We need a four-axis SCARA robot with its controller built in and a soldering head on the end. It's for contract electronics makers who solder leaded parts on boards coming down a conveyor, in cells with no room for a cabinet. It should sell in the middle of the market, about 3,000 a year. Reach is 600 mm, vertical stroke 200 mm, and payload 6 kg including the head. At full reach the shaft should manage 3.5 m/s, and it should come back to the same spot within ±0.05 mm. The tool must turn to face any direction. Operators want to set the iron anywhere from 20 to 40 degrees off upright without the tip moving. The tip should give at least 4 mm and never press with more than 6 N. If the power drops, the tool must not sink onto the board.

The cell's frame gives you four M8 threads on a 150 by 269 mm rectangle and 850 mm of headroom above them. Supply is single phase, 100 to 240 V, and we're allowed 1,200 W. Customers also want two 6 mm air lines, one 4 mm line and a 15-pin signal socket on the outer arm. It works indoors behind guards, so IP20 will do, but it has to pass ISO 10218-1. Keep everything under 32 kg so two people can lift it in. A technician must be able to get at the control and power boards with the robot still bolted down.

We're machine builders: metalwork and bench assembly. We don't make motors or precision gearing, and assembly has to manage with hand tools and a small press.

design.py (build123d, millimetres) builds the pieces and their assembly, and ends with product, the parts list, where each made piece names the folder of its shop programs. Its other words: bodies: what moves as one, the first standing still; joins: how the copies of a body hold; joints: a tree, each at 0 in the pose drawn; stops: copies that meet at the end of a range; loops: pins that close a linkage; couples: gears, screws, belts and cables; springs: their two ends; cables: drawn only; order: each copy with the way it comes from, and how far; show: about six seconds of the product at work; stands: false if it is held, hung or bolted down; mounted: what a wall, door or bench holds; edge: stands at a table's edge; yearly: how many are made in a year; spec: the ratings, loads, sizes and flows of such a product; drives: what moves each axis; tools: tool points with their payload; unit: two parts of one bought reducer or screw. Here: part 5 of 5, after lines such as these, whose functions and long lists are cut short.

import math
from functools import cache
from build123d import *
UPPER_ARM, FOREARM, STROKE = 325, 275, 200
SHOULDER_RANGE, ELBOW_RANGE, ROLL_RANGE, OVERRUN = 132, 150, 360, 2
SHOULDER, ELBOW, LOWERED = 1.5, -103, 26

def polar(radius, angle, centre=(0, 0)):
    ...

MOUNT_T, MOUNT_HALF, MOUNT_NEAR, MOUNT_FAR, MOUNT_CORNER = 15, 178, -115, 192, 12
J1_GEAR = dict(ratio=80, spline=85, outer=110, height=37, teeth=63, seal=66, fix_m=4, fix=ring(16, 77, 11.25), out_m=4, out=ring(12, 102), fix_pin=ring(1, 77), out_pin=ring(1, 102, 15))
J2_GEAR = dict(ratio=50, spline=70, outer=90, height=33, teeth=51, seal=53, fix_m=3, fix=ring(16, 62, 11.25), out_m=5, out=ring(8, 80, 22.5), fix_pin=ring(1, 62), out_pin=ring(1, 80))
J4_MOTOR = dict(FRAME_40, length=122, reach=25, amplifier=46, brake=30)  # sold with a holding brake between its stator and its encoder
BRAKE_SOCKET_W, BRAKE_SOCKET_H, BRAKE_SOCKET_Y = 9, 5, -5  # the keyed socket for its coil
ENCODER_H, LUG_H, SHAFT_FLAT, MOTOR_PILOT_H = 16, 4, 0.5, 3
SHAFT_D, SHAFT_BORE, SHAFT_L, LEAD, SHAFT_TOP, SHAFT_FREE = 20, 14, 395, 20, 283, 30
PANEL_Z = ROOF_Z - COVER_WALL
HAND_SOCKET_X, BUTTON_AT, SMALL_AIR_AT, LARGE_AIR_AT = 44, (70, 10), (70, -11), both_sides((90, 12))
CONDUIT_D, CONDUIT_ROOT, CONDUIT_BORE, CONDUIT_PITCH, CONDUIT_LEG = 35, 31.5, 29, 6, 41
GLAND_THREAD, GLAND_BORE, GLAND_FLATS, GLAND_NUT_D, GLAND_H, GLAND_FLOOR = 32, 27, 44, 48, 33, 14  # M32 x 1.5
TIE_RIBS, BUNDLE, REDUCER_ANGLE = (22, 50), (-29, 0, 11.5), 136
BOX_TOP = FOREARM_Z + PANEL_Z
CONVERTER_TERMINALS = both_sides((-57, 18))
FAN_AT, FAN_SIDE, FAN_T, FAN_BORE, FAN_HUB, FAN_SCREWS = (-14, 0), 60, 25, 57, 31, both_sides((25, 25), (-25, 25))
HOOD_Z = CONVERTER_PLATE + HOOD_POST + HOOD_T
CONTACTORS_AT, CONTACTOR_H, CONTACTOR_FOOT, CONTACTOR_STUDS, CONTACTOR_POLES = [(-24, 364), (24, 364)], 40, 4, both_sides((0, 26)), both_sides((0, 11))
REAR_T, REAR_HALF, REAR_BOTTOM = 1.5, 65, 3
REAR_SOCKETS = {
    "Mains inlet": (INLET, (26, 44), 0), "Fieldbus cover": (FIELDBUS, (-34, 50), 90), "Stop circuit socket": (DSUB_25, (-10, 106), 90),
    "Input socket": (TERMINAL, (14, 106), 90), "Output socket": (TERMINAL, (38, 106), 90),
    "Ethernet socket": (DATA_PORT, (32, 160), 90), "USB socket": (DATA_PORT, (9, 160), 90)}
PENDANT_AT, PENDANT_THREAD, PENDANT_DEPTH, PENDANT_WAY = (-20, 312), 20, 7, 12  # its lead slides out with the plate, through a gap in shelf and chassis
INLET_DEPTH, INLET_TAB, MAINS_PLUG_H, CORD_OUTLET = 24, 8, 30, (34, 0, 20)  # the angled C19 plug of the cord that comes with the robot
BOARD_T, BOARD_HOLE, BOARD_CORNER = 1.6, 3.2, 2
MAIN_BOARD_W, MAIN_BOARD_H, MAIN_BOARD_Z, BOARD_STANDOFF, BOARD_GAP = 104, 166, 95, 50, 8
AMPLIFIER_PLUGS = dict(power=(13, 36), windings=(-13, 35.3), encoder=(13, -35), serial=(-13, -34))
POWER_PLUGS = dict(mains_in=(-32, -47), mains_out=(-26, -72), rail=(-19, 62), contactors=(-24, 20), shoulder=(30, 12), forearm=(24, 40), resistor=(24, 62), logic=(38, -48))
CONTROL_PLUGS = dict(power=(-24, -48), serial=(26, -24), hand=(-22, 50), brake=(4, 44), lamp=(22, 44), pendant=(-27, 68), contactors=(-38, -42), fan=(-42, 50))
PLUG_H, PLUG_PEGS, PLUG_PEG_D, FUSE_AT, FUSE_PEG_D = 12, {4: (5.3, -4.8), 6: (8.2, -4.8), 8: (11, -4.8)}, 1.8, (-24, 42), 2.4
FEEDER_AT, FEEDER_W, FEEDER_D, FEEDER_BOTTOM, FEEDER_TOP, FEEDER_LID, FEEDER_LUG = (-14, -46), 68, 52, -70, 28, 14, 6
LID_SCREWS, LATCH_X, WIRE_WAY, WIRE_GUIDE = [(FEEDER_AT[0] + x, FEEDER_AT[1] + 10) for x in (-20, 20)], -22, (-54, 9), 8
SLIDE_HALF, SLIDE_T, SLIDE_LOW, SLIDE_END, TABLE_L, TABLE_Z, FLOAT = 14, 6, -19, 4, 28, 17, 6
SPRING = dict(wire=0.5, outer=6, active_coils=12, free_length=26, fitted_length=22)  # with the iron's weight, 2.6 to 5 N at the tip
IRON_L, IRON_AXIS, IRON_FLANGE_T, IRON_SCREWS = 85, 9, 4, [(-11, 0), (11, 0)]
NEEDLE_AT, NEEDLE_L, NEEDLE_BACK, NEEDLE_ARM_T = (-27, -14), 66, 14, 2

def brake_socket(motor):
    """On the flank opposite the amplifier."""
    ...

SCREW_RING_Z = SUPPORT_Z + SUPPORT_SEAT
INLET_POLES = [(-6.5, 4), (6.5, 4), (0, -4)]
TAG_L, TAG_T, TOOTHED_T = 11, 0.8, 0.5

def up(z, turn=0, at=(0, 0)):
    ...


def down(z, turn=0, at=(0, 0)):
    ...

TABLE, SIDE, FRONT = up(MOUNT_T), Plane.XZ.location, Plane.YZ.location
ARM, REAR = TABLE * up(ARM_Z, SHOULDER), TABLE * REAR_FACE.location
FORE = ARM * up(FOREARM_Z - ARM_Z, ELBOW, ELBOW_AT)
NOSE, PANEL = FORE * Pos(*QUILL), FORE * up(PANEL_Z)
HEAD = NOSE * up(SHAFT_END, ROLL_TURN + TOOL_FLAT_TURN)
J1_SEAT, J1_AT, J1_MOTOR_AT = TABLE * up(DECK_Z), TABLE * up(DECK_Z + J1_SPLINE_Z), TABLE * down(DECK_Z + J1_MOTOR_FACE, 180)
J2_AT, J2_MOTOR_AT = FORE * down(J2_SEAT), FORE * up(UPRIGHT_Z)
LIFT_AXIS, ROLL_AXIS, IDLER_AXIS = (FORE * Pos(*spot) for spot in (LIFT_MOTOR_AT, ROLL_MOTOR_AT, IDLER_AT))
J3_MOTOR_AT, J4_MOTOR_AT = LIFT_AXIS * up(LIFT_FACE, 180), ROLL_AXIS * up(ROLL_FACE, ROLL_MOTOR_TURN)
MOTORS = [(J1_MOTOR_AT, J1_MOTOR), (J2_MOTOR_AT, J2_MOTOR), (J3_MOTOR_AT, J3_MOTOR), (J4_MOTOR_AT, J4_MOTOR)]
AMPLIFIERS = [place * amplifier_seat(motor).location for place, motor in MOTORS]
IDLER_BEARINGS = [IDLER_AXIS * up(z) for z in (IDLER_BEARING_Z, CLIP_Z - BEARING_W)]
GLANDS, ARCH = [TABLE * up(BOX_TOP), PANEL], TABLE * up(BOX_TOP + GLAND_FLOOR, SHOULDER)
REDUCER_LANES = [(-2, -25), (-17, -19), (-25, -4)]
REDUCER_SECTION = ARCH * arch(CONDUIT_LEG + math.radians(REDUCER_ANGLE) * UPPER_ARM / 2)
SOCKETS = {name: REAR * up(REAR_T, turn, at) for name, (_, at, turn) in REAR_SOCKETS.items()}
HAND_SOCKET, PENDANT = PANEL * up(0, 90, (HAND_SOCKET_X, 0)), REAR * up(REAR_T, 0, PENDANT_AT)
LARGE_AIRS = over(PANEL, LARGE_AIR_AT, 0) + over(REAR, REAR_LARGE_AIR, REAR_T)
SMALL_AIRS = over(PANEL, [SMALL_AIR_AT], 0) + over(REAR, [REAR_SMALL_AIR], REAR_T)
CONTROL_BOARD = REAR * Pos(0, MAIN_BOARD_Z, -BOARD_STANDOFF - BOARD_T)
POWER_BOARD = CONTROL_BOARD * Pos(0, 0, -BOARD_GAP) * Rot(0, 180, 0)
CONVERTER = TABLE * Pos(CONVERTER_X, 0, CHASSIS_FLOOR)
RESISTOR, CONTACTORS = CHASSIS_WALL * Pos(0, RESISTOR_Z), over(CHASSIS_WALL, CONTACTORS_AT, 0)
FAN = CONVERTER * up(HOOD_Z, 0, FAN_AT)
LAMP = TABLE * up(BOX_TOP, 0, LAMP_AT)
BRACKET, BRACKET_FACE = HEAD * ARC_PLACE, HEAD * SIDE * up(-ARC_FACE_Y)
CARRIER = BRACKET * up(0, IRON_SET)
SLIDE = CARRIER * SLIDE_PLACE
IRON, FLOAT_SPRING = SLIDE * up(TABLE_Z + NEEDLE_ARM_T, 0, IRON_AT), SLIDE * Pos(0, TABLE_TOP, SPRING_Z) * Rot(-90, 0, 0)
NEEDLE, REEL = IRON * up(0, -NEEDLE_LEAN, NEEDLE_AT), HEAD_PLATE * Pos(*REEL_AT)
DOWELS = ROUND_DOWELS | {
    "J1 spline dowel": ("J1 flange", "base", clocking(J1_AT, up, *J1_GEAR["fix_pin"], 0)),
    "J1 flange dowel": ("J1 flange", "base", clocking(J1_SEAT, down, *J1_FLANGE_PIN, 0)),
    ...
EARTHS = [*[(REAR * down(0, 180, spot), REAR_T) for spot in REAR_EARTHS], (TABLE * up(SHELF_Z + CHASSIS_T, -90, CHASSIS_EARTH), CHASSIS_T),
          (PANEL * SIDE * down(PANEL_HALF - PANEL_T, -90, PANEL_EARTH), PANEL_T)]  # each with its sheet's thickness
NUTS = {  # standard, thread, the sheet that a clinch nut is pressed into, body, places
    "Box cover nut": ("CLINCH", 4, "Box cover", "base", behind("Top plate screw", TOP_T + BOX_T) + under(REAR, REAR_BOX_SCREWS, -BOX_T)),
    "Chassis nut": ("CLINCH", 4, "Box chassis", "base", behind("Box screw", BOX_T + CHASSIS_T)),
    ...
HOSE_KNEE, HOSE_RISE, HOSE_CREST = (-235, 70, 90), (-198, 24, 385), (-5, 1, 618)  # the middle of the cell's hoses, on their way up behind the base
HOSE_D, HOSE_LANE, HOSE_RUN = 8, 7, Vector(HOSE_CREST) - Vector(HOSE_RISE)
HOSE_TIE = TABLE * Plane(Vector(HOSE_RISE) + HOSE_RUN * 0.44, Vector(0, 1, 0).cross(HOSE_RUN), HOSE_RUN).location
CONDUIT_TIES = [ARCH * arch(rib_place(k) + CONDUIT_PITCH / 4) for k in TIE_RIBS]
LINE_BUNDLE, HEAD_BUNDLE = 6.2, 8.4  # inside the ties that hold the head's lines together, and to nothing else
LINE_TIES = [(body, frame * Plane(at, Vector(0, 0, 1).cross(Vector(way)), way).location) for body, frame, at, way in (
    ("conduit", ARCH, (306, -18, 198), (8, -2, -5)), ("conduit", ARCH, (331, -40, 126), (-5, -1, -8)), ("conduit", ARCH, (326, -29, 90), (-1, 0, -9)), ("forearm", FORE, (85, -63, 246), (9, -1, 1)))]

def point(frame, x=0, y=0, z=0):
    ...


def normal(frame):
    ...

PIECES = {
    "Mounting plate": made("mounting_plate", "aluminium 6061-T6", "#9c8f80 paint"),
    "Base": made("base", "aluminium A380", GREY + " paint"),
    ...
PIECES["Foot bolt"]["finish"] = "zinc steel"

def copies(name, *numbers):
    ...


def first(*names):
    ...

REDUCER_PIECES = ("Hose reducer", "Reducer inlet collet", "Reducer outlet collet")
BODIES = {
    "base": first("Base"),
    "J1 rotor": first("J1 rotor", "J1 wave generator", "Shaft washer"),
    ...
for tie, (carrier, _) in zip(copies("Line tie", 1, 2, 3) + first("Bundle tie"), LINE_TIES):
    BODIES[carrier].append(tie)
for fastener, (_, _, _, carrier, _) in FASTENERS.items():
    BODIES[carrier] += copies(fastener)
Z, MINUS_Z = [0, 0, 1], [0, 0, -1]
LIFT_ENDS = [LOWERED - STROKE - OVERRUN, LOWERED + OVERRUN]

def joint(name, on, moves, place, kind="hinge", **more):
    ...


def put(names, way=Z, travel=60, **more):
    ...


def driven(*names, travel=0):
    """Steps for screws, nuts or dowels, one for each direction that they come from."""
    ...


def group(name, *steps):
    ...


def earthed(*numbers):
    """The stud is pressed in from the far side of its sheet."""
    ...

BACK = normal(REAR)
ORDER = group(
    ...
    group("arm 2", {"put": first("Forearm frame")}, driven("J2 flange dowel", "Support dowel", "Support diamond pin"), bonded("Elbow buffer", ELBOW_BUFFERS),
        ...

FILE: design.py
          put(["@idler bridge"], Z, 120), driven("Idler plate screw"), put(first("Idler bearing inner ring", "Idler bearing outer ring"), Z, 35), put(first("Bearing spacer", "Outer bearing spacer"), Z, 30),
          put(copies("Idler bearing inner ring", 2) + copies("Idler bearing outer ring", 2), Z, 15), put(first("Bore circlip"), Z, 10), put(first("Clip spacer"), Z, 10), put(first("Shaft circlip"), Z, 10),
          group("quill", {"put": first("Ball screw spline shaft", "Screw nut", "Screw nut bearing")}, put(first("Nut support"), Z, 260), driven("Screw nut screw"),
                put(first("Lift pulley"), MINUS_Z, 170), driven("Lift pulley screw")),
          put(["@quill"], Z, 200), driven("Support screw"),  # the three plates are now drawn back to tension the belts, and their screws tightened
          put(first("Under cover"), MINUS_Z, 120), driven("Under cover screw"),
          put(first("Cushion"), MINUS_Z, 50), put(copies("Stop collar", 2), MINUS_Z, 50), put(copies("Stop collar", 1), Z, 20), driven("Collar screw"),
          put(copies("Panel upright", 1, 2), Z, 110), driven("Upright foot screw"),
          group("panel", {"put": first("User panel")}, driven("User panel nut"), earthed(5), put(first("Hand socket", "Hand socket insert"), Z, 20), driven("Hand socket post", "Hand socket nut"),
                put(copies("Large air fitting", 1) + first("White collet"), Z, 20), put(copies("Large air fitting", 2) + first("Blue collet"), Z, 20), put(first("Small air fitting", "Small collet"), Z, 20),
                put(first("Brake release button", "Button cap"), Z, 20), put(copies("Large panel nut", 1, 2, 5) + first("Small panel nut"), MINUS_Z, 20),
                put(copies("Conduit fitting", 2) + copies("Conduit swivel", 2), Z, 20), put(copies("Conduit lock nut", 2), MINUS_Z, 20)),
          put(["@panel"], Z, 30), driven("Panel screw"), put(copies("O-ring", 3), MINUS_Z, 10)),
    put(["@arm 2"], Z, 40), driven("J2 output screw"), put(copies("Small O-ring", 4), MINUS_Z, 50), put(copies("Arm cap", 2), MINUS_Z, 50), driven("J2 cap screw"),
    group("chassis", {"put": first("Box chassis")}, driven("Chassis nut", "Chassis top nut"), put(copies("Resistor stud", 1, 2) + copies("Contactor stud", 1, 2, 3, 4), [1, 0, 0], 15),
          put(copies("Converter stud", 1, 2, 3, 4), MINUS_Z, 15), earthed(4), put(first("Edge trim"), Z, 10), put(first("Converter"), Z, 40),
          put(first("Braking resistor") + copies("Stop contactor", 1, 2), BACK, 20), driven("Resistor nut", "Contactor nut"), put(copies("Hood standoff", 1, 2, 3, 4), Z, 12),
          group("hood", {"put": first("Air hood")}, driven("Fan nut"), put(copies("Hood grommet", 1, 2), Z, 10), put(first("Fan"), Z, 10), driven("Fan screw")),
          put(["@hood"], [0, 1, 0], 150), driven("Hood screw")),
    put(["@chassis"], Z, 30), driven("Shelf screw"),
    group("box", {"put": first("Box cover")}, driven("Box cover nut")),
    put(["@box"], Z, 200), driven("Box screw"),
    group("rear", {"put": first("Rear plate")}, driven("Rear plate nut"), earthed(1, 2, 3),
          put(first("Mains inlet", "Fieldbus cover", "Input socket", "Output socket", "Ethernet socket", "USB socket"), BACK, 30),
          put(first("Stop circuit socket", "Stop circuit insert"), BACK, 20), driven("Socket screw", "Fieldbus screw", "Stop socket post", "Stop socket nut"),
          put(first("Pendant socket"), BACK, 20), put(first("Pendant nut"), [1, 0, 0], 10),
          put(copies("Large air fitting", 3) + copies("White collet", 2), BACK, 20), put(copies("Large air fitting", 4) + copies("Blue collet", 2), BACK, 20),
          put(copies("Small air fitting", 2) + copies("Small collet", 2), BACK, 20), put(copies("Large panel nut", 3, 4) + copies("Small panel nut", 2), [1, 0, 0], 20),
          put(copies("Long standoff", 1, 2, 3, 4), [1, 0, 0], 10), driven("Standoff screw"),
          put(first("Control board"), [1, 0, 0], 10), put(copies("Short standoff", 1, 2, 3, 4), [1, 0, 0], 10), put(first("Drive power board"), [1, 0, 0], 10), driven("Board screw")),
    group("top", {"put": first("Top plate")}, put(first("Lamp", "Lamp dome"), Z, 35), put(first("Lamp nut"), MINUS_Z, 35), put(first("Conduit fitting", "Conduit swivel"), Z, 20),
          put(first("Conduit lock nut"), MINUS_Z, 20)),
    put(["@top"], Z, 60), driven("Top plate screw", "Top front screw"),
    put(first("Forearm cover"), Z, 260), driven("Roof screw", "Cover screw"),
    # The harness is drawn through conduit, fittings and the cover's window before top plate and cover go on
    put(first("Conduit"), Z, 30), {"put": copies("Cable tie", 1, 2) + first("Hose tie"), "in_place": "tied"}, *[put([f"{name}-{k}" for name in REDUCER_PIECES], [0.5, -0.7, 0.5], 30) for k in (1, 2, 3)],
    # Both boards are plugged up behind the base, with the rear plate standing so far out; the leads' loops follow it in.
    put(["@rear"], BACK, 150), driven("Rear plate screw"), put(first("Mains plug", "Bypass plug"), BACK, 30), put(first("Plug keeper"), BACK, 20), driven("Keeper screw"),
    group("head", {"put": first("Head plate")}, put(first("Hose bush"), MINUS_Z, 10), group("clamp", {"put": first("Head clamp")}, driven("Head dowel", "Head diamond pin")), put(["@clamp"], Z, 10), driven("Head plate screw"),
          put(first("Solder feeder", "Feeder lid"), Z, 90), driven("Feeder screw", "Lid screw"), put(first("Reel spindle") + copies("Reel cone", 1, 2), Z, 10),
          put(first("Cable coupling", "Air regulator"), Z, 15), put(copies("Jam nut", 1, 2), MINUS_Z, 10),
          put(first("Arc bracket"), normal(BRACKET_FACE), 15), driven("Bracket screw"),
          group("slide", {"put": first("Slide base", "Slide table")}, put(first("Float spring"), normal(SLIDE), 15), driven("Float stop screw"),
                group("needle", {"put": first("Needle arm")}, put(first("Feed needle"), normal(SLIDE), 10), driven("Needle screw")), put(["@needle"], normal(SLIDE), 10),
                put(first("Soldering iron"), normal(SLIDE), 10), driven("Iron screw"),
                group("carrier", {"put": first("Slide carrier")}, driven("Carrier nut")), put(["@carrier"], normal(SLIDE * down(0)), 45), driven("Slide screw")),
          put(["@slide"], normal(BRACKET * down(0)), 15), put(copies("Slide washer", 1, 2), normal(BRACKET), 10), driven("Lock screw")),
    put(["@head"], MINUS_Z, 40), driven("Seat screw", "Clamp screw"), {"put": copies("Line tie", 1, 2, 3) + first("Bundle tie"), "in_place": "tied"})["steps"]

# Electrics but for the hoses and leads outside.
# Mains, 100 to 240 V, 1.2 kVA (12 A at 100 V; the control board caps the axes' combined power to stay within it), 1.5 mm2:
#   16 A cord > 16 A inlet > drive power board (plugs of 18 A, T16A fuse, varistor, inrush limiter that a 16 A relay bridges) > converter with its line filter.
# Earth: inlet > its own stud on the rear plate; from two more studs there, one wire to the chassis and one through the conduit to the user panel.
# Motor rail, 48 V, 17 A rated and, but for that cap, 40 A while all four axes gather speed, 4 mm2 on plugs of 23 A a pin:
#   converter > 30 A fuse on the drive power board > two DC contactors in series > that board > J1 amplifier (14 A peak), and through the conduit > J2 > J3 > J4 amplifier (17 A peak).
#   Two relays first charge the rail's capacitors through a PTC. Each relay and each contactor has its own transistor and diode; the contactors' mirror contacts must read open before a start.
#   The rail's capacitors are hybrid polymer cans of 4.6 A ripple each, two on every amplifier; the shoulder's take 2.3 A each at rated torque.
#   A chopper burns braking energy in the resistor, 600 W in pulses, behind a 5 A slow fuse; the resistor's thermal switch opens stop channel A.
# Logic, 24 V, 2 A: step-down converter on the drive power board > control board; 5 V and 3.3 V are made there. Lamp and fan, 24 V: control board.
# Each amplifier drives its motor's three windings and reads its encoder, by one lead each; the serial line runs control board > J1 > J2 > J3 > J4.
#   Its lead also brings 24 V, which keeps processors and encoders awake when the motor rail is cut; the bridges then short the windings, which brakes shoulder and elbow.
# Stop channels A and B, each behind its fuse: pendant's stop > stop button > guard > pendant's key > coil of one contactor and one relay. They share nothing but ground.
#   With the key at TEACH the pendant's enabling switch takes the guard's place. The bypass plug stands in for the pendant.
# Brakes, 24 V, 0.25 A for J3 and 0.3 A for J4: control board > conduit > release button > one lead to each brake. Both coils lie in parallel, so both nuts are held and freed together.
#   Their current comes straight from channel A's 1.1 A fuse. Channel A switches their feed and channel B their return, so either drops them without the processor.
# Outputs are isolated and short-circuit proof: the user's 12 switch the cell's own 24 V; the hand's 4, and the 24 V of hand socket and pendant, are limited one by one.
# Air: two 6 mm tubes and one of 4 mm from the rear plate through the conduit to the user panel.
# Cooling: the fan draws 24 m3/h through the box's floor and the converter's heat sinks, under the hood, and blows it past the resistor out of the vents; 90 W warm it by 11 K.
# The head's hoses and leads come from the cell, outside the conduit. Its air runs blue hose > regulator > navy hose > the cell's valve > red hose > iron.
# Both conduit fittings grip the harness. The head's lines hang free from the last tie, and their bows straighten as the shaft goes down.
# They are 585 mm and more from that tie to the shaft's mouth; full reach with the shaft down takes 550.
def via(body, frame, *spots):
    return [(body, (frame * Pos(*spot)).position) for spot in spots]


def plug(body, board, spot, clear=16):
    """From a plug's top, straight out."""
    return via(body, board, (*spot, BOARD_T + PLUG_H), (*spot, BOARD_T + PLUG_H + clear))


def cable(d, finish, *legs):
    """Runs from corner to corner, each rounded as widely as its neighbours allow."""
    bodies, corners = zip(*[corner for leg in legs for corner in leg])
    runs = [b - a for a, b in zip(corners, corners[1:])]
    turns = [0, *[math.tan(math.radians(a.get_angle(b)) / 2) + 1e-6 for a, b in zip(runs, runs[1:])], 0]
    radii = [min(run.length / (a + b + 1e-9), 250) for run, a, b in zip(runs, turns, turns[1:])]
    stations = [(bodies[0], corners[0], runs[0])]
    for k in range(1, len(runs)):
        reach = turns[k] * min(radii[k - 1], radii[k])
        stations += [(bodies[k], corners[k] - runs[k - 1].normalized() * reach, runs[k - 1]), (bodies[k], corners[k] + runs[k].normalized() * reach, runs[k])]
    stations.append((bodies[-1], corners[-1], runs[-1]))
    kept = [s for s, after in zip(stations, stations[1:]) if s is stations[0] or (after[1] - s[1]).length > 1.5 and (s[1] - corners[0]).length > 1.5] + stations[-1:]
    return {"d": d, "finish": finish, "through": [[body, [round(v, 2) for v in p], [round(v, 3) for v in way.normalized()]] for body, p, way in kept]}


def over_arch(u, v, start=0, end=180, steps=4):
    """The corners of a path that follows the conduit, u inward of its middle and v to the side."""
    half = (end - start) / steps / 2
    reach = (UPPER_ARM / 2 - u) / math.cos(math.radians(half))
    return via("conduit", ARCH, *[(x, v, z) for x, z in (polar(reach, 180 - start - (2 * k + 1) * half, (UPPER_ARM / 2, CONDUIT_LEG)) for k in range(steps))])


def abreast(corners, side):
    """The corners of a line that runs beside another, and begins so far to its side."""
    corners = [Vector(corner) for corner in corners]
    ways, spots = [(b - a).normalized() for a, b in zip(corners, corners[1:])], [corners[0] + Vector(side)]
    for corner, way, onward in zip(corners[1:], ways, ways[1:] + ways[-1:]):
        spots.append(spots[-1] + way * ((corner - spots[-1]).dot(way + onward) / way.dot(way + onward)))
    return [tuple(spot) for spot in spots]


def harness(lane, drop):
    """From the neck to a level in the forearm, in one of eight lanes. Its bow beside the fan gives the slack for drawing out the rear plate."""
    u, v = polar(8.5, 45 * lane)
    bow = abreast([(0, 0, BOX_TOP), (0, 0, 408), (-62, -52, 402), (-130, 0, 396), (-130, 0, 215)], (u, v, 0))
    return via("base", TABLE, *bow[::-1]) + over_arch(u, v) + via("forearm", Pos(PANEL.position) * Rot(0, 0, SHOULDER), (-u, v, 0), (-u, v, drop - PANEL_Z))


def round_boards(side, z):
    """Past the edge of both boards, from the front to the rear."""
    return via("base", TABLE, (-64, side * 56.3, z), (-124, side * 56.3, z))


def motor_leads(k):
    (place, motor), board, body = MOTORS[k], AMPLIFIERS[k], "forearm" if k else "base"
    top, out = motor["length"], motor["side"] / 2 + LUG_H + BOARD_T + PLUG_H + 13
    return [cable(d, "black rubber", plug(body, board, AMPLIFIER_PLUGS[name], 13), via(body, place, (out, y, top + 16), (-4, y, top + 16), (-4, y, top))) for name, d, y in (("windings", 5 if motor["key"] else 4, -7), ("encoder", 3, 7))]


def amplifier_plug(k, name, clear=16):
    return plug("forearm" if k else "base", AMPLIFIERS[k], AMPLIFIER_PLUGS[name], clear)


def power_plug(name, clear=16):
    return plug("base", POWER_BOARD, POWER_PLUGS[name], clear)


def control_plug(name, clear=16):
    return plug("base", CONTROL_BOARD, CONTROL_PLUGS[name], clear)


def earth_tag(k, lead=14):
    """From the barrel of a ring terminal, straight on."""
    return via("forearm" if k == 5 else "base", EARTHS[k - 1][0], (0, TAG_L, 1.5), (0, TAG_L + lead, 3))


def air_tube(d, finish, rear, lane, side, top):
    x, y, z = point(TABLE.inverse() * rear)
    return cable(d, finish, via("base", rear, (0, 0, -16), (0, 0, -36)), via("base", TABLE, (x + 36, side, z + 45)), harness(lane, 152), via("forearm", top, (0, 0, -39), (0, 0, -16)))


def hose(k):
    """From the cell, up behind the base and over the conduit, in one of five lanes."""
    u, v = polar(HOSE_LANE, 72 * k + 36, BUNDLE)
    lag = u - BUNDLE[0]
    return (via("base", TABLE * Pos(lag, v), (*HOSE_KNEE[:2], -MOUNT_T), HOSE_KNEE, (*HOSE_RISE[:2], HOSE_RISE[2] - lag / 2))
            + via("base", HOSE_TIE, (lag, v, -10), (lag, v, 0), (lag, v, 10)) + via("conduit", CONDUIT_TIES[0], (u, v, -20)) + over_arch(u, v, 32, 104, 2))


def socket_lead(name, depth):
    """A flat lead with one fold, so that it is plugged before the board goes on its standoffs."""
    x, z = REAR_SOCKETS[name][1]
    top = BOARD_STANDOFF - PLUG_H
    return cable(1.2, "grey plastic", via("base", REAR, (x, z, REAR_T - depth), (x, z, -22), (x, z - 35, -22), (x, z - 35, 5 - top), (x, z, 5 - top), (x, z, -top)))


def contactor_pole(k, pole, clear=18):
    return via("base", CONTACTORS[k], (*CONTACTOR_POLES[pole], CONTACTOR_H), (*CONTACTOR_POLES[pole], CONTACTOR_H + clear))


def converter_terminal(k):
    """Down through its grommet in the hood."""
    return via("base", CONVERTER, (*CONVERTER_TERMINALS[k], HOOD_Z + 28), (*CONVERTER_TERMINALS[k], 18))


def down_shaft(k, depth):
    u, v = polar(4.2, 90 * k + 40)
    return via("shaft", HEAD, (u, v, SHAFT_L + 22), (u, v, SHAFT_L), (u, v, SHAFT_L - 20), (u, v, -depth))


def tied(k, spot):
    body, place = LINE_TIES[k]
    return via(body, place, (*spot, -18), (*spot, 18))


def reduced(k, lane, finish, *to):
    """A hose to its reducer, and the thin one that sags from there to the shaft."""
    u, v = REDUCER_LANES[k]
    return [cable(HOSE_D, finish, hose(lane), via("conduit", REDUCER_SECTION, (u / 2 - 4, v / 2, -80), (u, v, -42), (u, v, -18))),
            cable(4, finish, via("conduit", REDUCER_SECTION, (u, v, 16), (u, v, 42)), tied(2, polar(LINE_BUNDLE - 2, 120 * k + 30)), via("forearm", FORE, (30 - 2 * k, -44 + 3 * k, 240 - 4 * k)), tied(3, polar(HEAD_BUNDLE - 2.5, 42 * k - 52)),
                  via("forearm", FORE, (238, 8 + 4 * k, 316 - 4 * k)), down_shaft(k + 3, 58 + 5 * k), *to)]


RED, BLUE, NAVY, GREEN_YELLOW = "#c8323c plastic", "#1976d2 plastic", "#1446b4 plastic", "#9acd32 plastic"
INLET_END = -INLET_DEPTH - INLET_TAB
CABLES = [
    cable(8, "black rubber", via("base", SOCKETS["Mains inlet"], CORD_OUTLET, (CORD_OUTLET[0] + 55, *CORD_OUTLET[1:])), via("base", TABLE, (-215, -125, -MOUNT_T))),
    *[cable(3, finish, via("base", SOCKETS["Mains inlet"], (*pole, INLET_END), (*pole, INLET_END - 11)), via("base", TABLE, (-115.5, -56.3, z), (-66, -56.3, z)),
            plug("base", POWER_BOARD, (POWER_PLUGS["mains_in"][0] + pin, POWER_PLUGS["mains_in"][1]))[::-1])
      for finish, pole, z, pin in (("#6b4226 plastic", INLET_POLES[0], 56, 3.75), (BLUE, INLET_POLES[1], 48, -3.75))],
    cable(2.5, GREEN_YELLOW, via("base", SOCKETS["Mains inlet"], (*INLET_POLES[2], INLET_END), (*INLET_POLES[2], INLET_END - 9)), via("base", REAR, (2, 42, -36)), earth_tag(1)[::-1]),
    cable(2.5, GREEN_YELLOW, earth_tag(2), via("base", REAR, (0, 60, -26), (2, 130, -26)), harness(7, 160), via("forearm", FORE, (22, -25, 160)), earth_tag(5, 17)[::-1]),
    cable(2.5, GREEN_YELLOW, earth_tag(3), via("base", REAR, (-4, 62, -22), (-2, 130, -22)), via("base", TABLE, (-115, 11, 215), (-115, 11, 335), (-96, 40, 330)), earth_tag(4, 17)[::-1]),
    cable(6, "black rubber", power_plug("mains_out", 19), via("base", TABLE, (-60, -44, 60), (-60, -44, 108)), round_boards(-1, 134), via("base", TABLE, (-141, -24, 180), (-141, -24, 362), (-100, -20, 371)), converter_terminal(1)),
    cable(6, RED, power_plug("rail", 19), round_boards(-1, 157), via("base", TABLE, (-128, -24, 175), (-119, -16, 215), (-119, -16, 335), (-104, 8, 366)), converter_terminal(0)),
    cable(5, RED, power_plug("contactors"), round_boards(-1, 111), via("base", TABLE, (-134, -27, 180), (-134, -27, 335), (-100, -48, 352), (-2, -46, 352)), contactor_pole(1, 1, 12)[::-1]),
    cable(5, RED, contactor_pole(1, 0), contactor_pole(0, 0)[::-1]),
    cable(5, RED, contactor_pole(0, 1), via("base", TABLE, (7, -52, 363), (-98, -58, 361), (-127, -27, 324), (-127, -26, 180)), round_boards(-1, 104)[::-1], power_plug("contactors", 19)[::-1]),
    cable(6, RED, power_plug("shoulder", 18), via("base", TABLE, (-66, 44, 20), (8, 44, 20), (8, 14, 46), (-66, 20, 46)), amplifier_plug(0, "power", 18)[::-1]),
    cable(6, RED, power_plug("forearm", 19), round_boards(1, 135), harness(3, 160), via("forearm", FORE, (66, 22, 160)), amplifier_plug(1, "power", 18)[::-1]),
    cable(4, "white plastic", power_plug("resistor"), round_boards(1, 157), via("base", TABLE, (-127, 27, 165), (-126, 26, 340), (-85, 48, 385), (-15, 44, 385)), via("base", RESISTOR, (-24, 0, 46), (-24, 0, 16))),
    cable(4, "grey plastic", control_plug("contactors", 14), via("base", TABLE, (-132, 53, 75), (-132, 53, 135), (-133, 27, 170), (-133, 27, 345), (-90, 58, 395), (-20, 58, 364)),
          via("base", CONTACTORS[0], (-34, 0, 20), (-15, 0, 20))),
    cable(3, "grey plastic", via("base", CONTACTORS[0], (15, 0, 20)), via("base", CONTACTORS[1], (-15, 0, 20))),
    cable(3, "grey plastic", via("base", CONTACTORS[1], (0, 20, 30), (0, 34, 36)), via("base", RESISTOR, (18, 0, 36), (18, 0, 20))),
    cable(3, "black rubber", control_plug("fan", 12), via("base", TABLE, (-121, 18, 175), (-121, 18, 380), (-80, 62, 372)), via("base", FAN, (0, 56, FAN_T / 2), (0, FAN_SIDE / 2, FAN_T / 2))),
    cable(4, "grey plastic", power_plug("logic"), round_boards(1, 32), via("base", TABLE, (-135, 42, 40)), control_plug("power")[::-1]),
    cable(4, "grey plastic", control_plug("serial", 12), via("base", TABLE, (-128, -42, 84)), round_boards(-1, 97)[::-1],
          via("base", TABLE, (-46, -50, 20), (10, -50, 20), (10, -40, 55), (-50, -38, 55), (-58, -34, 140)), amplifier_plug(0, "serial", 14)[::-1]),
    cable(4, "grey plastic", amplifier_plug(0, "serial", 18), via("base", TABLE, (-56, -38, 158)), round_boards(-1, 147), harness(5, 165), via("forearm", FORE, (65, -22, 160)), amplifier_plug(1, "serial")[::-1]),
    cable(5, RED, amplifier_plug(1, "power", 18), amplifier_plug(2, "power", 18)[::-1]),
    cable(5, RED, amplifier_plug(2, "power", 18), via("forearm", FORE, (80, -2, 107), (164, 4, 150)), amplifier_plug(3, "power", 18)[::-1]),
    cable(4, "grey plastic", amplifier_plug(1, "serial", 14), amplifier_plug(2, "serial", 14)[::-1]),
    cable(4, "grey plastic", amplifier_plug(2, "serial", 14), via("forearm", FORE, (74, 0, 100), (150, -6, 100), (152, -42, 80)), amplifier_plug(3, "serial", 12)[::-1]),
    *[lead for k in range(4) for lead in motor_leads(k)],
    cable(6, "grey plastic", control_plug("hand", 19), harness(4, 152), via("forearm", HAND_SOCKET, (0, 0, -39), (0, 0, -12))),
    cable(3, "black rubber", control_plug("brake"), harness(6, 158), via("forearm", PANEL * Pos(*BUTTON_AT), (0, 0, -33), (0, 0, -18))),
    cable(3, "black rubber", via("forearm", PANEL * Pos(*BUTTON_AT), (3, 0, -18), (3, 0, -60)), via("forearm", FORE, (64, 28, 95), (64, 28, 25)), via("forearm", LIFT_AXIS, (-36, 12, 25), (-18, 11, 25))),
    cable(3, "black rubber", via("forearm", PANEL * Pos(*BUTTON_AT), (0, -4, -18), (0, -4, -35)), via("forearm", FORE, (70, -24, 161)),
          via("forearm", J4_MOTOR_AT * brake_socket(J4_MOTOR).location, (0, 0, BRAKE_SOCKET_H + 14), (0, 0, BRAKE_SOCKET_H))),
    cable(3, "black rubber", control_plug("lamp", 12), via("base", TABLE, (-144, -12, 205), (-144, -12, 375), (-125, 40, 398)), via("base", LAMP, (0, 0, -60), (0, 0, -28))),
    *[socket_lead(name, depth) for name, depth in zip(list(REAR_SOCKETS)[2:], (12, 14, 14, 18, 18))],
    cable(4, "grey plastic", via("base", PENDANT, (0, 0, -PENDANT_DEPTH - REAR_T), (0, 0, -22)), via("base", REAR, (PENDANT_AT[0], 190, -14)), control_plug("pendant", 20)[::-1]),
    air_tube(6, "white plastic", LARGE_AIRS[2], 0, 47, LARGE_AIRS[0]),
    air_tube(6, BLUE, LARGE_AIRS[3], 1, 31, LARGE_AIRS[1]),
    air_tube(4, BLUE, SMALL_AIRS[1], 2, 38, SMALL_AIRS[0]),
    *reduced(0, 0, RED, via("shaft", HEAD, (52, -4, -62)), via("iron", IRON, (26, 18, IRON_AXIS), (6.5, 18, IRON_AXIS))),
    *reduced(1, 1, NAVY, via("shaft", HEAD, (27, 6, -63), (26, 6, 12), (44, 38, 12), (86, 42, 12))),
    *reduced(2, 2, BLUE, via("shaft", HEAD, (27, -1, -68), (27, -1, 28), (52, 40, 28), (86, 42, 28))),
    cable(4, "#d9d6d2 plastic", hose(4), via("conduit", ARCH, (225, -16, 218)), tied(0, (-2.8, 2.8)), via("conduit", ARCH, (344, -30, 168)), tied(1, (-2.8, 2.8)), via("forearm", FORE, (36, -58, 268)), tied(3, (0, 6)),
          via("forearm", FORE, (238, 2, 321)), down_shaft(2, 90), via("shaft", HEAD, (-92, -40, -84), (-92, -64, -62), (FEEDER_AT[0] - FEEDER_W / 2, -64, -62))),
    cable(HOSE_D, "#3a3c40 plastic", hose(3), via("conduit", ARCH, (255, -7, 224)), tied(0, (1.4, -1.4)), via("conduit", ARCH, (346, -24, 164)), tied(1, (1.4, -1.4)), via("forearm", FORE, (30, -53, 262)), tied(3, (-4, 0)),
          via("forearm", FORE, (150, -52, 256), (262, 10, 205), (322, 61, 134), (282, 78, 10)), via("shaft", HEAD, (70, 22, 45), (70, 22, -8), (68, 51, -8))),
    cable(4, "black rubber", via("shaft", HEAD, (72, 51, 48), (84, 24, 48)), via("shaft", CARRIER, (40, 4, 6)), via("iron", IRON, (0, 43, IRON_AXIS), (0, 26, IRON_AXIS))),
    cable(3, "black rubber", via("shaft", HEAD, (FEEDER_AT[0] + FEEDER_W / 2 + WIRE_GUIDE, *WIRE_WAY), (70, *WIRE_WAY), (148, -80, 0), (118, -140, 5), (66, -100, 24), (100, -68, 44)),
          via("iron", NEEDLE, (0, 72, IRON_AXIS), (0, NEEDLE_BACK, IRON_AXIS))),
]

product = {
    "name": "Four-axis SCARA robot arm with built-in controller and soldering head",
    "yearly": 3000,
    "pieces": PIECES,
    "bodies": BODIES,
    "joins": [["Idler pulley-1", "Idler shaft-1", "press"], ["Head clamp-1", "Ball screw spline shaft-1", "clamp"],
              *[[c, "Ball screw spline shaft-1", "clamp"] for c in copies("Stop collar", 1, 2)], ["Cushion-1", "Stop collar-2", "glue"],
              ["Hand socket insert-1", "Hand socket-1", "crimp"], ["Stop circuit insert-1", "Stop circuit socket-1", "crimp"],
              *[[c, f"{sheet}-1", "press"] for name, (_, _, sheet, _, _) in NUTS.items() if sheet for c in copies(name)],
              *[[c, "Box chassis-1", "press"] for c in copies("Resistor stud", 1, 2) + copies("Converter stud", 1, 2, 3, 4) + copies("Contactor stud", 1, 2, 3, 4) + copies("Earth stud", 4)],
              *[[c, f"{host}-1", "press"] for name, (host, _, _) in DOWELS.items() for c in copies(name)], *[[c, "Mounting plate-1", "press"] for c in first("Foot dowel", "Foot diamond pin")],
              *[[c, "Rear plate-1", "press"] for c in copies("Earth stud", 1, 2, 3)], ["Earth stud-5", "User panel-1", "press"],
              ["Hose bush-1", "Head plate-1", "press"], ["Edge trim-1", "Box chassis-1", "snap"], *[[c, "Air hood-1", "snap"] for c in copies("Hood grommet", 1, 2)],
              *[[c, "Arm-1", "glue"] for c in copies("Shoulder buffer", 1, 2)], *[[c, "Forearm frame-1", "glue"] for c in copies("Elbow buffer", 1, 2)],
              *[["Conduit-1", c, "snap"] for c in copies("Conduit swivel", 1, 2)], *[[c, "Conduit-1", "tie"] for c in copies("Cable tie", 1, 2)]],
    # The head is wider than the bare shaft: the cell's program keeps it off base and arm 1 near a fully folded elbow, and unwinds the iron's cable after each turn
    "joints": [
        joint("shoulder", "base", "arm", J1_AT, range=[-SHOULDER_RANGE - SHOULDER, SHOULDER_RANGE - SHOULDER]),
        joint("elbow", "arm", "forearm", J2_AT, range=[-ELBOW_RANGE - ELBOW, ELBOW_RANGE - ELBOW]),
        joint("roll", "forearm", "roll", NOSE, range=[-ROLL_RANGE, ROLL_RANGE]),
        joint("lift", "roll", "shaft", NOSE, "slide", range=LIFT_ENDS),  # the stroke, and 2 mm of overrun to each collar
        joint("float", "shaft", "iron", FLOAT_SPRING, "slide", axis=normal(FLOAT_SPRING), range=[0, FLOAT]),
        joint("J1 rotor", "base", "J1 rotor", J1_MOTOR_AT),
        joint("J2 rotor", "forearm", "J2 rotor", J2_MOTOR_AT),
        joint("screw nut", "forearm", "screw nut", NOSE * up(SCREW_RING_Z)),
        joint("J3 rotor", "forearm", "J3 rotor", J3_MOTOR_AT),
        joint("idler", "forearm", "idler", IDLER_BEARINGS[0]),
        joint("J4 rotor", "forearm", "J4 rotor", J4_MOTOR_AT),
        joint("conduit swivel", "base", "conduit", ARCH)],
    "stops": [{"joint": "lift", "at": LIFT_ENDS[0], "between": first("Stop collar", "Screw nut")}, {"joint": "lift", "at": LIFT_ENDS[1], "between": first("Cushion", "Spline nut")},
              {"joint": "float", "at": 0, "between": first("Slide table", "Slide base")}, {"joint": "float", "at": FLOAT, "between": first("Slide table", "Float stop screw")}],
    "springs": [{"copy": "Float spring-1", "from": ["iron", point(FLOAT_SPRING)], "to": ["shaft", point(FLOAT_SPRING, z=SPRING["fitted_length"])]}],
    "loops": [{"between": ["conduit", "forearm"], "at": point(PANEL, z=GLAND_FLOOR), "axis": Z}],
    "couples": [
        {"follows": "J1 rotor", "drive": "shoulder", "ratio": -J1_GEAR["ratio"], "between": first("J1 wave generator", "J1 flexspline"), "unit": True},
        {"follows": "J2 rotor", "drive": "elbow", "ratio": J2_GEAR["ratio"], "between": first("J2 wave generator", "J2 flexspline"), "unit": True},
        # The screw nut also turns one to one with the roll, which keeps the height
        {"follows": "screw nut", "drive": "lift", "ratio": -360 / LEAD, "between": first("Screw nut", "Ball screw spline shaft"), "unit": True},
        {"follows": "J3 rotor", "drive": "screw nut", "between": first("Lift pinion", "Lift pulley"), "belt": "Lift belt-1"},
        {"follows": "idler", "drive": "roll", "between": first("Idler pinion", "Roll pulley"), "belt": "Second roll belt-1"},
        {"follows": "J4 rotor", "drive": "idler", "between": first("Roll pinion", "Idler pulley"), "belt": "First roll belt-1"}],
    # The motors give 0.95, 0.64 and twice 0.32 N m; their gearing loses 10 to 20 per cent, and the reducers limit the peaks of shoulder and elbow.
    "drives": [
        {"joint": "shoulder", "by": first("J1 stator", "J1 rotor"), "rated": 60, "peak": 137, "speed": 230},
        {"joint": "elbow", "by": first("J2 stator", "J2 rotor"), "rated": 25, "peak": 56, "speed": 370},
        {"joint": "lift", "by": first("J3 stator", "J3 rotor"), "rated": 125, "peak": 250, "speed": 1000, "brake": True, "with": "roll"},
        {"joint": "roll", "by": first("J4 stator", "J4 rotor"), "rated": 4.3, "peak": 8, "speed": 1800, "brake": True}],
    "tools": [{"on": "Ball screw spline shaft-1", "at": point(HEAD), "payload_kg": 6}],
    "cables": CABLES,
    "order": ORDER,
    "show": [
        {"move": {"lift": -60}, "seconds": 0.5}, {"move": {"lift": 0}, "seconds": 0.4},
        {"move": {"shoulder": -25, "elbow": 35, "roll": 60}, "seconds": 0.8}, {"move": {"lift": -110}, "seconds": 0.6}, {"move": {"lift": 0}, "seconds": 0.5},
        {"move": {"shoulder": 30, "elbow": 175, "roll": -150}, "seconds": 1.2}, {"move": {"lift": -40}, "seconds": 0.4}, {"move": {"lift": 0}, "seconds": 0.4},
        {"move": {"shoulder": 0, "elbow": 0, "roll": 0}, "seconds": 1.2}],
    # It is bolted to the cell's frame, beside the lower conveyor that the head reaches down to, and works behind the cell's guards.
    "stands": False, "mounted": first("Mounting plate"), "edge": [0, -1, 10 - MOUNT_NEAR],
    "spec": {"grams": 22000 + 1300 + 4400, "volts": 230, "watts": 1200, "ip": 20},
}
